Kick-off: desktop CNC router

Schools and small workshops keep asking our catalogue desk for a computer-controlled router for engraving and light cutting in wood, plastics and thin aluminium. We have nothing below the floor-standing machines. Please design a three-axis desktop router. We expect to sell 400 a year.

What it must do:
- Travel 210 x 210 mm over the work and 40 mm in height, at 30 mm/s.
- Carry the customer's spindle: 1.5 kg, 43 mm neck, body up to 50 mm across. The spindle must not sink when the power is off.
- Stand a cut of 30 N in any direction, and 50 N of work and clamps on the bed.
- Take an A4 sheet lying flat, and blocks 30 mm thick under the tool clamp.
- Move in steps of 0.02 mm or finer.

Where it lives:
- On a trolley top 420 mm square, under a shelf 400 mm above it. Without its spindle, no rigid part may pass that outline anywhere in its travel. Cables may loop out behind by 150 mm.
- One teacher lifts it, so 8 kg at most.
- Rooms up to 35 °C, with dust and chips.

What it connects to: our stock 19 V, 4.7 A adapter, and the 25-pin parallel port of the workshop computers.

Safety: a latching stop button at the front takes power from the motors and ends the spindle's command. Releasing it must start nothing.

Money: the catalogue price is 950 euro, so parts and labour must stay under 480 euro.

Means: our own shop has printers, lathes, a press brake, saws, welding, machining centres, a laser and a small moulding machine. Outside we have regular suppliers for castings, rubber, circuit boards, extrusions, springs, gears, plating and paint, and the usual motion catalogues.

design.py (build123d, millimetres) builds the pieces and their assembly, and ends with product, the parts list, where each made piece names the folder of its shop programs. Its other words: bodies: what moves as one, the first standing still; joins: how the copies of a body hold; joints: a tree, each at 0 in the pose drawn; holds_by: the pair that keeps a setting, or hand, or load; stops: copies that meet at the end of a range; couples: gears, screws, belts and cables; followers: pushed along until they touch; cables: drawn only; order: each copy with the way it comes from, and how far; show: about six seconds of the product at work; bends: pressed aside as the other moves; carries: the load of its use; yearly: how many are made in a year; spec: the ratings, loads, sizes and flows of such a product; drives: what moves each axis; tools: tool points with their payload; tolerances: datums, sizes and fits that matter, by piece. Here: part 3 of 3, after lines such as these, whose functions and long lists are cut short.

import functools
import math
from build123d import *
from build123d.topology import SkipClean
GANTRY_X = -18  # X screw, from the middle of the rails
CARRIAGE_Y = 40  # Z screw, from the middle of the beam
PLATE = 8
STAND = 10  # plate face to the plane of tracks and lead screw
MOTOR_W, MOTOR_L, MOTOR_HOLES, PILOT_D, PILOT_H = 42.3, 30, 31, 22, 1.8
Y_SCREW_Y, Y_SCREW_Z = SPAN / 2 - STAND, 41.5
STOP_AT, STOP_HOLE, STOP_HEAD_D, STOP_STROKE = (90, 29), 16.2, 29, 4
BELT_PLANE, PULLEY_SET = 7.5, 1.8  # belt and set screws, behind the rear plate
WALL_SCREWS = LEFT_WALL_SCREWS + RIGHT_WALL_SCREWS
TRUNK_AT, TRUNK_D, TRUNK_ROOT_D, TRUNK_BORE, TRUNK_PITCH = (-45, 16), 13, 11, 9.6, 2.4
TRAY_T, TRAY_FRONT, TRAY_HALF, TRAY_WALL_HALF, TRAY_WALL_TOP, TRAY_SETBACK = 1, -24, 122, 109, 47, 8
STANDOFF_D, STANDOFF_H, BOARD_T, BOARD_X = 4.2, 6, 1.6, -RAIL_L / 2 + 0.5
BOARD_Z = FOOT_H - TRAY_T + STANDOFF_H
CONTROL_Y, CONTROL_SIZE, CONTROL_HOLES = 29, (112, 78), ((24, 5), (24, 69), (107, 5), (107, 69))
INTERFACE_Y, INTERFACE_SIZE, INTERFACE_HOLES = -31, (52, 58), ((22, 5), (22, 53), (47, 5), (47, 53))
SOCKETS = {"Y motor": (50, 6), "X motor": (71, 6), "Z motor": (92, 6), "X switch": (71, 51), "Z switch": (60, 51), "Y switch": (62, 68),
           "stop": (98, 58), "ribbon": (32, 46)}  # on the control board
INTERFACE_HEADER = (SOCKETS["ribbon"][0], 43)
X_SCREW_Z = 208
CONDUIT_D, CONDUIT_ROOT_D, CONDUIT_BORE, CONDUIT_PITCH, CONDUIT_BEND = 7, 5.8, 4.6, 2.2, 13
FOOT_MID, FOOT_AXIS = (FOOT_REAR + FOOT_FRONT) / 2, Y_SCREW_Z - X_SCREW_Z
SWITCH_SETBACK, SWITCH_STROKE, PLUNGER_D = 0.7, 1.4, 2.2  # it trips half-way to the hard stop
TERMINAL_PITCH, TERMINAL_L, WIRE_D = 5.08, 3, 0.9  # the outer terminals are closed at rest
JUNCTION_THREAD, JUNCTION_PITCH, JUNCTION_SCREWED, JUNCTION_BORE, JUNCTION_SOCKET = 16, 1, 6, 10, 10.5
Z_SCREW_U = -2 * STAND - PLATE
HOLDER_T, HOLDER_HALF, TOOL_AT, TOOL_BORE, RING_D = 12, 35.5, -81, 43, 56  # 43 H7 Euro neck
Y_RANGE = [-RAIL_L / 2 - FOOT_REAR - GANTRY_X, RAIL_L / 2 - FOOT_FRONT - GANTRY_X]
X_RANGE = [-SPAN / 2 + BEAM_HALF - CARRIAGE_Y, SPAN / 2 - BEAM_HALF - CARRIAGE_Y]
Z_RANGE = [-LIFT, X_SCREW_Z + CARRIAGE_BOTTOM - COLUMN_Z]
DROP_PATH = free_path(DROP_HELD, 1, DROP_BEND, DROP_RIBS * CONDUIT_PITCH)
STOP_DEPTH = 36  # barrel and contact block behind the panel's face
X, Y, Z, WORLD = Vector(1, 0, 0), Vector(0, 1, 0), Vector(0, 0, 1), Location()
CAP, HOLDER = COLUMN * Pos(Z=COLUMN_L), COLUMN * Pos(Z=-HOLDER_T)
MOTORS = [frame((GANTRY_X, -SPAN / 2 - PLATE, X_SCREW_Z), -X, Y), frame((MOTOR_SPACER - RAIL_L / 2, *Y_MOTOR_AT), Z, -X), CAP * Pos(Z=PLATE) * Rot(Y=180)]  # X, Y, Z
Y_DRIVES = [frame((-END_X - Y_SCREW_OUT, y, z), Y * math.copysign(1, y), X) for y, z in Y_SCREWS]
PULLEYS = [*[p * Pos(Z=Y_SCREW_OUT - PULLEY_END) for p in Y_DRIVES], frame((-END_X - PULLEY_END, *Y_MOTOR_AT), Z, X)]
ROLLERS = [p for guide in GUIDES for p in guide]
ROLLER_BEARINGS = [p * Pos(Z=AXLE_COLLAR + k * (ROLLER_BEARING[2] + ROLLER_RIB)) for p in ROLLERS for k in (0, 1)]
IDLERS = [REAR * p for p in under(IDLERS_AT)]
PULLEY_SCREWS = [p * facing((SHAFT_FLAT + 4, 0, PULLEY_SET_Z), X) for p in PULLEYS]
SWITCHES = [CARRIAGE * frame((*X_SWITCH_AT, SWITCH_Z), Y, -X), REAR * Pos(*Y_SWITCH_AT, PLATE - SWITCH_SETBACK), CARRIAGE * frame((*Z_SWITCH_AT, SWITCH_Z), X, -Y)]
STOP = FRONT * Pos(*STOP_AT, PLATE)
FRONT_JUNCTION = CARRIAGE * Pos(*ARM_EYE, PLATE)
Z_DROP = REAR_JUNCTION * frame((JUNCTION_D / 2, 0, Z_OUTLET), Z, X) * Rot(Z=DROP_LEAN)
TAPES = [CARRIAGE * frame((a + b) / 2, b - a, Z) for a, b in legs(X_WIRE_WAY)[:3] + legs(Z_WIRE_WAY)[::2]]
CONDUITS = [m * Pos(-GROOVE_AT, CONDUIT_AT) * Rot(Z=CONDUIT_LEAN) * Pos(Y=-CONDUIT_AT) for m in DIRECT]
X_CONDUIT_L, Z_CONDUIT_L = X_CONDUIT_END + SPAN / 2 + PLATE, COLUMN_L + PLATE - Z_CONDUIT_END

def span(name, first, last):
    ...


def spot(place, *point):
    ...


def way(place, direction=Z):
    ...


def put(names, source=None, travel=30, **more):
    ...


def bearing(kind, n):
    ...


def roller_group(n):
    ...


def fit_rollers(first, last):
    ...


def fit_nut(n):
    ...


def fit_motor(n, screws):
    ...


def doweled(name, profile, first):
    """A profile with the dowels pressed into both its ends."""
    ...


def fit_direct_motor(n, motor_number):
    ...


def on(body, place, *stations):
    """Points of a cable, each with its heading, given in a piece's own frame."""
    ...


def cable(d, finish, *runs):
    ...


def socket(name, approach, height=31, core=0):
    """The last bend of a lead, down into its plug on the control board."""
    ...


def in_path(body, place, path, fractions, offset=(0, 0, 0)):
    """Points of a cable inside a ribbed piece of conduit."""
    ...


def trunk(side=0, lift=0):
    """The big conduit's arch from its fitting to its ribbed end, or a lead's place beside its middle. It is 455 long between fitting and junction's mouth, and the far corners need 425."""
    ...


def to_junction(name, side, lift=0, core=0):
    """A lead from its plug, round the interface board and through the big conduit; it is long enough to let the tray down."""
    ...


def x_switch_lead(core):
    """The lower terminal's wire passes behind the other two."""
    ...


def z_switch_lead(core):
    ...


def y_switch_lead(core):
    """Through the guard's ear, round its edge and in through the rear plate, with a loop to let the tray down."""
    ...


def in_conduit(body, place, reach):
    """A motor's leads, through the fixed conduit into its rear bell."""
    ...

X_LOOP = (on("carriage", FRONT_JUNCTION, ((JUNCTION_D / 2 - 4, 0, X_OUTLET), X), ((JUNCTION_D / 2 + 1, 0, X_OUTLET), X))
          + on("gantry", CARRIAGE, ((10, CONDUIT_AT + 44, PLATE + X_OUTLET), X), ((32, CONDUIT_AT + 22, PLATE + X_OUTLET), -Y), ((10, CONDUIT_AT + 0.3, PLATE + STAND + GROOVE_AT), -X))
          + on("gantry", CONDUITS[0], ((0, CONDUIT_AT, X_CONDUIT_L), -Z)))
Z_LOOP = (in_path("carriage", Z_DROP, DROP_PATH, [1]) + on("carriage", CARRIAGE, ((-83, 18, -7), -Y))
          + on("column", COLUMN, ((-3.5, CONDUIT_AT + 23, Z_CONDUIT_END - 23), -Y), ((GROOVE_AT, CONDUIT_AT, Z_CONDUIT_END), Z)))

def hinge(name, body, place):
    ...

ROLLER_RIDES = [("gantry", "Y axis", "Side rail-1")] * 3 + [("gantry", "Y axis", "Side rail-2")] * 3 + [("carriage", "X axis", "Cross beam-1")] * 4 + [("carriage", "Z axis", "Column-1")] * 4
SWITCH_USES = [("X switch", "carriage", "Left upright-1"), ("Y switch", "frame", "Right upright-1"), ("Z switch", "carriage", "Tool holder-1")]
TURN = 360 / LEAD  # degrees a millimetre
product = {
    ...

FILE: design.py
    "joins": [
        *[[f"Roller bearing outer ring-{k}", f"Track roller-{(k + 1) // 2}", "press"] for k in range(1, len(ROLLER_BEARINGS) + 1)],
        *[[f"Screw bearing outer ring-{n}", seat, "press"] for n, seat in enumerate(["Rear plate-1"] * 2 + ["Front plate-1"] * 2 + ["Right upright-1", "Tool holder-1"], 1)],
        # The screws' journals are a push fit, so that a plate comes off by hand; their shoulders locate the rings
        *[[f"Screw bearing inner ring-{n}", shaft, "press"] for n, shaft in enumerate(["Y lead screw-1", "Y lead screw-2"] * 2 + ["X lead screw-1", "Z lead screw-1"], 1)],
        ["Thrust bearing outer ring-1", "Left upright-1", "press"], ["Thrust bearing outer ring-2", "Motor cap-1", "press"],
        *[[f"Hollow dowel-{4 * k + n}", profile, "press"] for k, profile in enumerate(("Side rail-1", "Side rail-2", "Cross beam-1", "Column-1")) for n in range(1, 5)],
        *[[name, "Carriage plate-1", "glue"] for name in span("Lead tape", 1, len(TAPES))],
        ["Big conduit end-1", "Rear junction-1", "snap"], ["Z conduit end-1", "Rear junction-1", "press"],
        ["Bed strip-1", "Bed-1", "glue"], ["Thermal pad-1", "Electronics tray-1", "glue"],
        *[[name, "Electronics tray-1", "press"] for name in span("Standoff", 1, 8)],
        *[[f"Foot-{n}", f"Side rail-{(n + 1) // 2}", "glue"] for n in range(1, 5)],
        *[[f"Conduit clip-{n}", "Cross beam-1" if n < 4 else "Column-1", "snap"] for n in range(1, 5)],
        *[[f"Conduit clip-{n}", "X conduit-1" if n < 4 else "Z conduit-1", "clamp"] for n in range(1, 5)],
    ],
    "joints": [
        {"name": "Y axis", "type": "slide", "on": "frame", "moves": "gantry", "at": [GANTRY_X + FOOT_MID, 0, Y_SCREW_Z], "axis": [1, 0, 0], "range": Y_RANGE},
        {"name": "X axis", "type": "slide", "on": "gantry", "moves": "carriage", "at": [GANTRY_X, CARRIAGE_Y, X_SCREW_Z], "axis": [0, 1, 0], "range": X_RANGE},
        {"name": "Z axis", "type": "slide", "on": "carriage", "moves": "column", "at": [GANTRY_X + Z_SCREW_U, CARRIAGE_Y, X_SCREW_Z], "axis": [0, 0, 1], "range": Z_RANGE},
        hinge("X screw", "gantry", MOTORS[0]), hinge("Z screw", "column", MOTORS[2]), hinge("Y rotor", "frame", PULLEYS[2]),
        hinge("left Y screw", "frame", Y_DRIVES[0]), hinge("right Y screw", "frame", Y_DRIVES[1]),
        *[hinge(f"idler {n}", "frame", p * Pos(Z=BELT_PLANE)) for n, p in enumerate(IDLERS, 1)],
        *[hinge(f"roller {n}", ride[0], p * Pos(Z=STAND)) for n, (p, ride) in enumerate(zip(ROLLERS, ROLLER_RIDES), 1)],
        *[{**hinge(name, body, p), "type": "slide", "range": [-SWITCH_STROKE, 0]} for p, (name, body, _) in zip(SWITCHES, SWITCH_USES)],
        {**hinge("stop button", "frame", STOP), "type": "slide", "range": [-STOP_STROKE, 0], "holds_by": ["Stop button head-1", "Stop button body-1"]},
    ],
    "stops": [
        {"joint": "Y axis", "at": Y_RANGE[0], "between": ["Left upright-1", "Rear plate-1"]},
        {"joint": "Y axis", "at": Y_RANGE[1], "between": ["Left upright-1", "Front plate-1"]},
        {"joint": "X axis", "at": X_RANGE[0], "between": ["Carriage plate-1", "Left upright-1"]},
        {"joint": "X axis", "at": X_RANGE[1], "between": ["Carriage plate-1", "Right upright-1"]},
        {"joint": "Z axis", "at": Z_RANGE[0], "between": ["Motor cap-1", "Carriage plate-1"]},
        {"joint": "Z axis", "at": Z_RANGE[1], "between": ["Tool holder-1", "Carriage plate-1"]},
    ],
    "couples": [
        {"follows": "X screw", "drive": "X axis", "ratio": -TURN, "between": ["X lead screw-1", "Lead nut-3"]},
        {"follows": "Z screw", "drive": "Z axis", "ratio": -TURN, "between": ["Z lead screw-1", "Lead nut-4"]},
        {"follows": "left Y screw", "drive": "Y axis", "ratio": -TURN, "between": ["Y lead screw-1", "Lead nut-1"]},
        {"follows": "right Y screw", "drive": "Y axis", "ratio": -TURN, "between": ["Y lead screw-2", "Lead nut-2"]},
        {"follows": "Y rotor", "drive": "left Y screw", "ratio": 1, "between": ["Pulley-3", "Pulley-1"], "belt": "Belt-1"},
        *[{"follows": f"idler {n}", "drive": "Y rotor", "between": [f"Idler outer ring-{n}", "Pulley-3"], "belt": "Belt-1"} for n in (1, 2)],
        *[{"follows": f"roller {n}", "drive": axis, "between": [f"Track roller-{n}", track], "friction": True} for n, (_, axis, track) in enumerate(ROLLER_RIDES, 1)],
    ],
    "followers": [{"joint": name, "between": [f"Switch plunger-{n}", cam], "toward": 1} for n, (name, _, cam) in enumerate(SWITCH_USES, 1)],
    "bends": [[f"{lip} lip-{n}", upright] for n, upright in ((1, "Left upright-1"), (2, "Right upright-1")) for lip in ("Left", "Right")],
    # At 1.35 A a motor holds 0.19 N m and gives 0.11 N m at 900 rpm; the screw passes 36% of the work on, and rollers, lips and belt take 15 to 40 N.
    "drives": [
        {"joint": "X axis", "by": ["Motor stator-1", "Motor rotor-1"], "rated": 110, "peak": 200, "speed": 30},
        {"joint": "Y axis", "by": ["Motor stator-2", "Motor rotor-2"], "rated": 90, "peak": 180, "speed": 30},
        {"joint": "Z axis", "by": ["Motor stator-3", "Motor rotor-3"], "rated": 110, "peak": 200, "speed": 30},
    ],
    "tools": [{"on": "Tool holder-1", "at": spot(HOLDER, TOOL_AT, 0, 0), "payload_kg": 1.5}],
    # Supply: 19 V 4.7 A from an outside adapter, into the control board's jack J1 and its 5 A fuse.
    # 5 V, 0.1 A: regulator U4, for the drivers' logic, the stop logic, the switch inputs and, through the ribbon, the interface board.
    # Motor rail, 19 V: 2.4 A for the drivers and 1.3 A for the tool socket, through the stop button's closed contact on J3 and then relay K1.
    # Tool 5 V, 20 mA: regulator U9 on the motor rail. It alone feeds the socket's 5 V, RELAY and PWM, so the stop button ends the spindle's command as well.
    # K1, the drivers and the tool's outputs come on only when the CNC program starts its pulse train (port pin 16) with the button out; a stop, or a
    # computer that hangs or boots, drops them, and releasing the button starts nothing. Port pin 11 reads the button through a buffer.
    # X motor, 1.35 A a phase: driver U1, J5, big conduit, junction, loop in the beam's groove.
    # Y motor, 1.35 A: driver U2, J6, a lead under the bed.   Z motor, 1.35 A: driver U3, J7, big conduit, junction, loop beside the column.
    # The drivers' heat leaves through their vias and the thermal pad into the tray, and from there into the rails.
    # Lamps D2 and D3 show 5 V and the motor rail through the rear plate.
    # X and Z switch, closed at rest: J8 and J10, big conduit, junction's neck, taped groove in the carriage plate.   Y switch: J9, the two white wires behind the guard.
    "cables": [
        cable(TRUNK_D, "black plastic", trunk()),
        cable(CONDUIT_D, "black plastic", X_LOOP),
        cable(CONDUIT_D, "black plastic", Z_LOOP),
        cable(3, "red plastic", to_junction("X motor", 2.7), on("carriage", FRONT_JUNCTION, ((2.7, 1, -PLATE), Z), ((2.7, 0, JUNCTION_SCREWED - 1), Z)), X_LOOP[1:],
              in_conduit("gantry", CONDUITS[0], X_CONDUIT_L)),
        cable(3, "red plastic", to_junction("Z motor", -2.7), in_path("carriage", Z_DROP, DROP_PATH, [0.08, 0.5]), Z_LOOP, in_conduit("column", CONDUITS[1], Z_CONDUIT_L)),
        *[cable(WIRE_D, "black plastic", lead(core)) for lead in (x_switch_lead, z_switch_lead) for core in (-1, 1)],
        cable(3, "red plastic", on("frame", MOTORS[1], ((0, MOTOR_W / 2 - 3, 5 - MOTOR_L), Y), ((1, MOTOR_W / 2 + 4, 5 - MOTOR_L), Y), ((16, 65, -78), Y)), socket("Y motor", Y)),
        cable(4, "black plastic", on("frame", STOP, ((0, 0, -STOP_DEPTH - 2), -Z), ((-40, -5, -105), -Z)), on("frame", Pos(TRAY_FRONT, *STOP_AT), ((8, 0, 0), -X), ((-4, 0, 0), -X)),
              on("frame", Pos(BOARD_X + SOCKETS["stop"][0], CONTROL_Y + SOCKETS["stop"][1], BOARD_Z + BOARD_T), ((0, 0, 2), -Z), ((0, 0, 0.5), -Z))),
        *[cable(WIRE_D, "white plastic", y_switch_lead(core)) for core in (-1, 1)],
        cable(1, "grey plastic", on("frame", Pos(BOARD_X + INTERFACE_HEADER[0], INTERFACE_Y + INTERFACE_HEADER[1], BOARD_Z + BOARD_T), ((0, 0, 0.5), Z), ((0, 0, 10), Z), ((0, 10, 20), Y)),
              socket("ribbon", Y, 20)),
    ],
    "spec": {
        "size": [None, None, 310], "grams": 7000,
        "volts": 19, "watts": 90,
        "mates": [["Left upright-1", "NEMA 17"], ["Rear plate-1", "NEMA 17"], ["Motor cap-1", "NEMA 17"]],
        "loads": [{"on": "Tool holder-1", "newtons": 30, "way": direction, "at": spot(HOLDER, TOOL_AT, 0, 0)} for direction in ([1, 0, 0], [0, 1, 0], [0, 0, 1])],  # a light cut
    },
    "carries": [{"on": ["Tool holder-1"], "newtons": 15}, {"on": ["Bed-1"], "newtons": 50}],
    # Set screws, roller screws and nut screws go in with medium threadlocker.
    # Lead screws, nuts and tracks get a film of NLGI 2 lithium grease as they go in; lips and belt stay dry.
    # Each plate's eccentrics are set in the open end of its own profile, past first touch by 0.2 on Y, 0.25 on X and 0.35 on Z or to the end of their throw,
    # for about 150 N of preload in the free profile; the plate is drawn out, and 3 N m on the roller screws locks them.
    # The frame screws go in loosely, so that the plates clamp the tracks as the rollers spread them. Those of rails and column are tightened with the slide
    # at mid travel; those of the beam one upright at a time, with the carriage 50 from that upright.
    # The X and Z screws get their tip bearings before their motors, with an anvil on the coupling's free end.
    # The leads are threaded bare, and get their screw plugs and are plugged in from above, before the bed slides in.
    "order": [
        *[roller_group(n) for n in range(1, len(ROLLERS) + 1)],
        doweled("left rail", "Side rail-1", 1), doweled("right rail", "Side rail-2", 5), doweled("beam", "Cross beam-1", 9), doweled("column", "Column-1", 13),
        {"group": "Z drive", "steps": [put("Motor cap-1"), *fit_direct_motor(2, 3)]},
        {"group": "holder", "steps": [put("Tool holder-1"), put(bearing("Screw bearing", 6), Z, 10), put("Clamp screw-1", X)]},
        {"group": "Z spindle", "steps": [put("Z lead screw-1"), put("Coupling-2", Z), put("Coupling set screw-4", X, 10)]},
        {"group": "X spindle", "steps": [put("X lead screw-1"), put("Coupling-1", -Y), put("Coupling set screw-2", -X, 10)]},
        {"group": "carriage", "steps": [
            put("Carriage plate-1"), *fit_nut(3), *fit_nut(4), put("Rear junction-1", -X), put("Front junction-1", X, 15),
            put(["Home switch-1", "Switch plunger-1"], -X, 10), put(["Home switch-3", "Switch plunger-3"], -X, 10), put(span("Switch screw", 1, 4), -X, 15),
            put(span("Lead tape", 1, len(TAPES)), -X, 10), *fit_rollers(7, 10), *fit_rollers(11, 14),
            put("@column", -Z, 180), put("@Z spindle", Z, 190), put("End shim-4", -Z, 10), put("@holder", -Z, 15), put(span("Holder screw", 1, 2), -Z),
            put("@Z drive", Z), put(span("Frame screw", 13, 14), Z), put("Coupling set screw-3", X, 25)]},
        {"group": "left side", "steps": [put("Left upright-1"), *fit_direct_motor(1, 1), *fit_nut(1), *fit_rollers(1, 3)]},
        {"group": "right side", "steps": [put("Right upright-1"), put(bearing("Screw bearing", 5), -Y, 10), *fit_nut(2), *fit_rollers(4, 6)]},
        {"group": "gantry", "steps": [
            put("@beam"), put("@carriage", -Y, 240), put("@X spindle", -Y, 310),
            put("End shim-3", Y, 10), put("@right side", Y, 15), put(span("Frame screw", 11, 12), Y),
            put("@left side", -Y), put(span("Frame screw", 9, 10), -Y), put("Coupling set screw-1", -X, 25),
            put("X conduit-1", in_place="threaded"), put("Z conduit-1", in_place="threaded"), put(span("Conduit clip", 1, 3), Z, 12), put("Conduit clip-4", -Y, 12),
            put("Z conduit end-1", way(Z_DROP), 10), put("Big conduit end-1", -X, 15)]},
        {"group": "front", "steps": [
            put("Front plate-1"), put(bearing("Screw bearing", 3), -X, 10), put(bearing("Screw bearing", 4), -X, 10),
            put(["Stop button body-1", "Stop button head-1"], X, 50), put("Stop button nut-1", -X, 40)]},
        {"group": "bed", "steps": [put("Bed-1"), put("Bed strip-1", -X, 10)]},
        {"group": "electronics", "steps": [
            put("Electronics tray-1"), put(span("Standoff", 1, 8), -Z, 10), put("Grommet-1", X, 10), put("Thermal pad-1", Z, 10),
            put(["Control board-1", "Interface board-1"], Z, 50), put(span("Board screw", 1, 8), Z, 15)]},
        {"group": "guard", "steps": [
            put("Belt guard-1"), put("Left guard wall-1", X, 15), put("Right guard wall-1", X, 15), put(span("Wall screw", 1, len(WALL_SCREWS)), -X, 15)]},
        put("Rear plate-1"), put(bearing("Screw bearing", 1), X, 10), put(bearing("Screw bearing", 2), X, 10),
        put("Motor spacer-1", X, 10), *fit_motor(2, span("Y motor screw", 1, 4)),
        put(["Home switch-2", "Switch plunger-2"], -X, 15), put("Switch washer-1", -X, 10), put("Switch clamp screw-1", -X, 10),
        put(span("Idler bush", 1, 2), -X, 15), put(bearing("Idler", 1), -X, 10), put(bearing("Idler", 2), -X, 10),
        put(["Idler screw-1", "Tension screw-1"], -X), put("Tension nut-1", X, 40),
        put("Conduit fitting-1", -X, 15), put("Lead grommet-1", -X, 15),
        put("@left rail", X, 50), put("@right rail", X, 50), put(span("Frame screw", 1, 4), -X), put("@gantry", X, 230),
        {"put": ["@electronics"], "path": [[10, 0, 0], [0, 0, -60]]}, put(span("Tray screw", 1, 4), -Z, 10),
        put(span("Left lip", 1, 2), in_place="threaded"), put(span("Right lip", 1, 2), in_place="threaded"),
        put(span("Y lead screw", 1, 2), X, 320), put(span("End shim", 1, 2), X, 10), put("@bed", X, 300), put("@front", X, 50), put(span("Frame screw", 5, 8), X),
        put(span("Pulley", 1, 3), -X, 20), *[put(f"Pulley set screw-{n}", way(p), 10) for n, p in enumerate(PULLEY_SCREWS, 1)],
        put("Belt-1", in_place="wound"),  # an endless belt, laid over the pulleys with the idler slack
        put(span("Guard spacer", 1, 3), -X, 20), put("@guard", -X, 20), put(span("Guard screw", 1, 3), -X),
        put(span("Foot", 1, 4), -Z, 10),
    ],
    "show": [
        {"move": {"Z axis": 38}, "seconds": 0.8},
        {"move": {"Y axis": -70, "X axis": -95}, "seconds": 1.2},
        {"move": {"Z axis": 0}, "seconds": 0.6},
        {"move": {"Y axis": 60}, "seconds": 1.2, "steady": True},
        {"move": {"X axis": 45}, "seconds": 1.2, "steady": True},
        {"move": {"Y axis": -70}, "seconds": 1.2, "steady": True},
        {"move": {"X axis": -95}, "seconds": 1.2, "steady": True},
        {"move": {"Z axis": 38}, "seconds": 0.6},
        {"move": {"Y axis": 0, "X axis": 0}, "seconds": 1},
        {"move": {"Z axis": 0}, "seconds": 0.5},
    ],
}
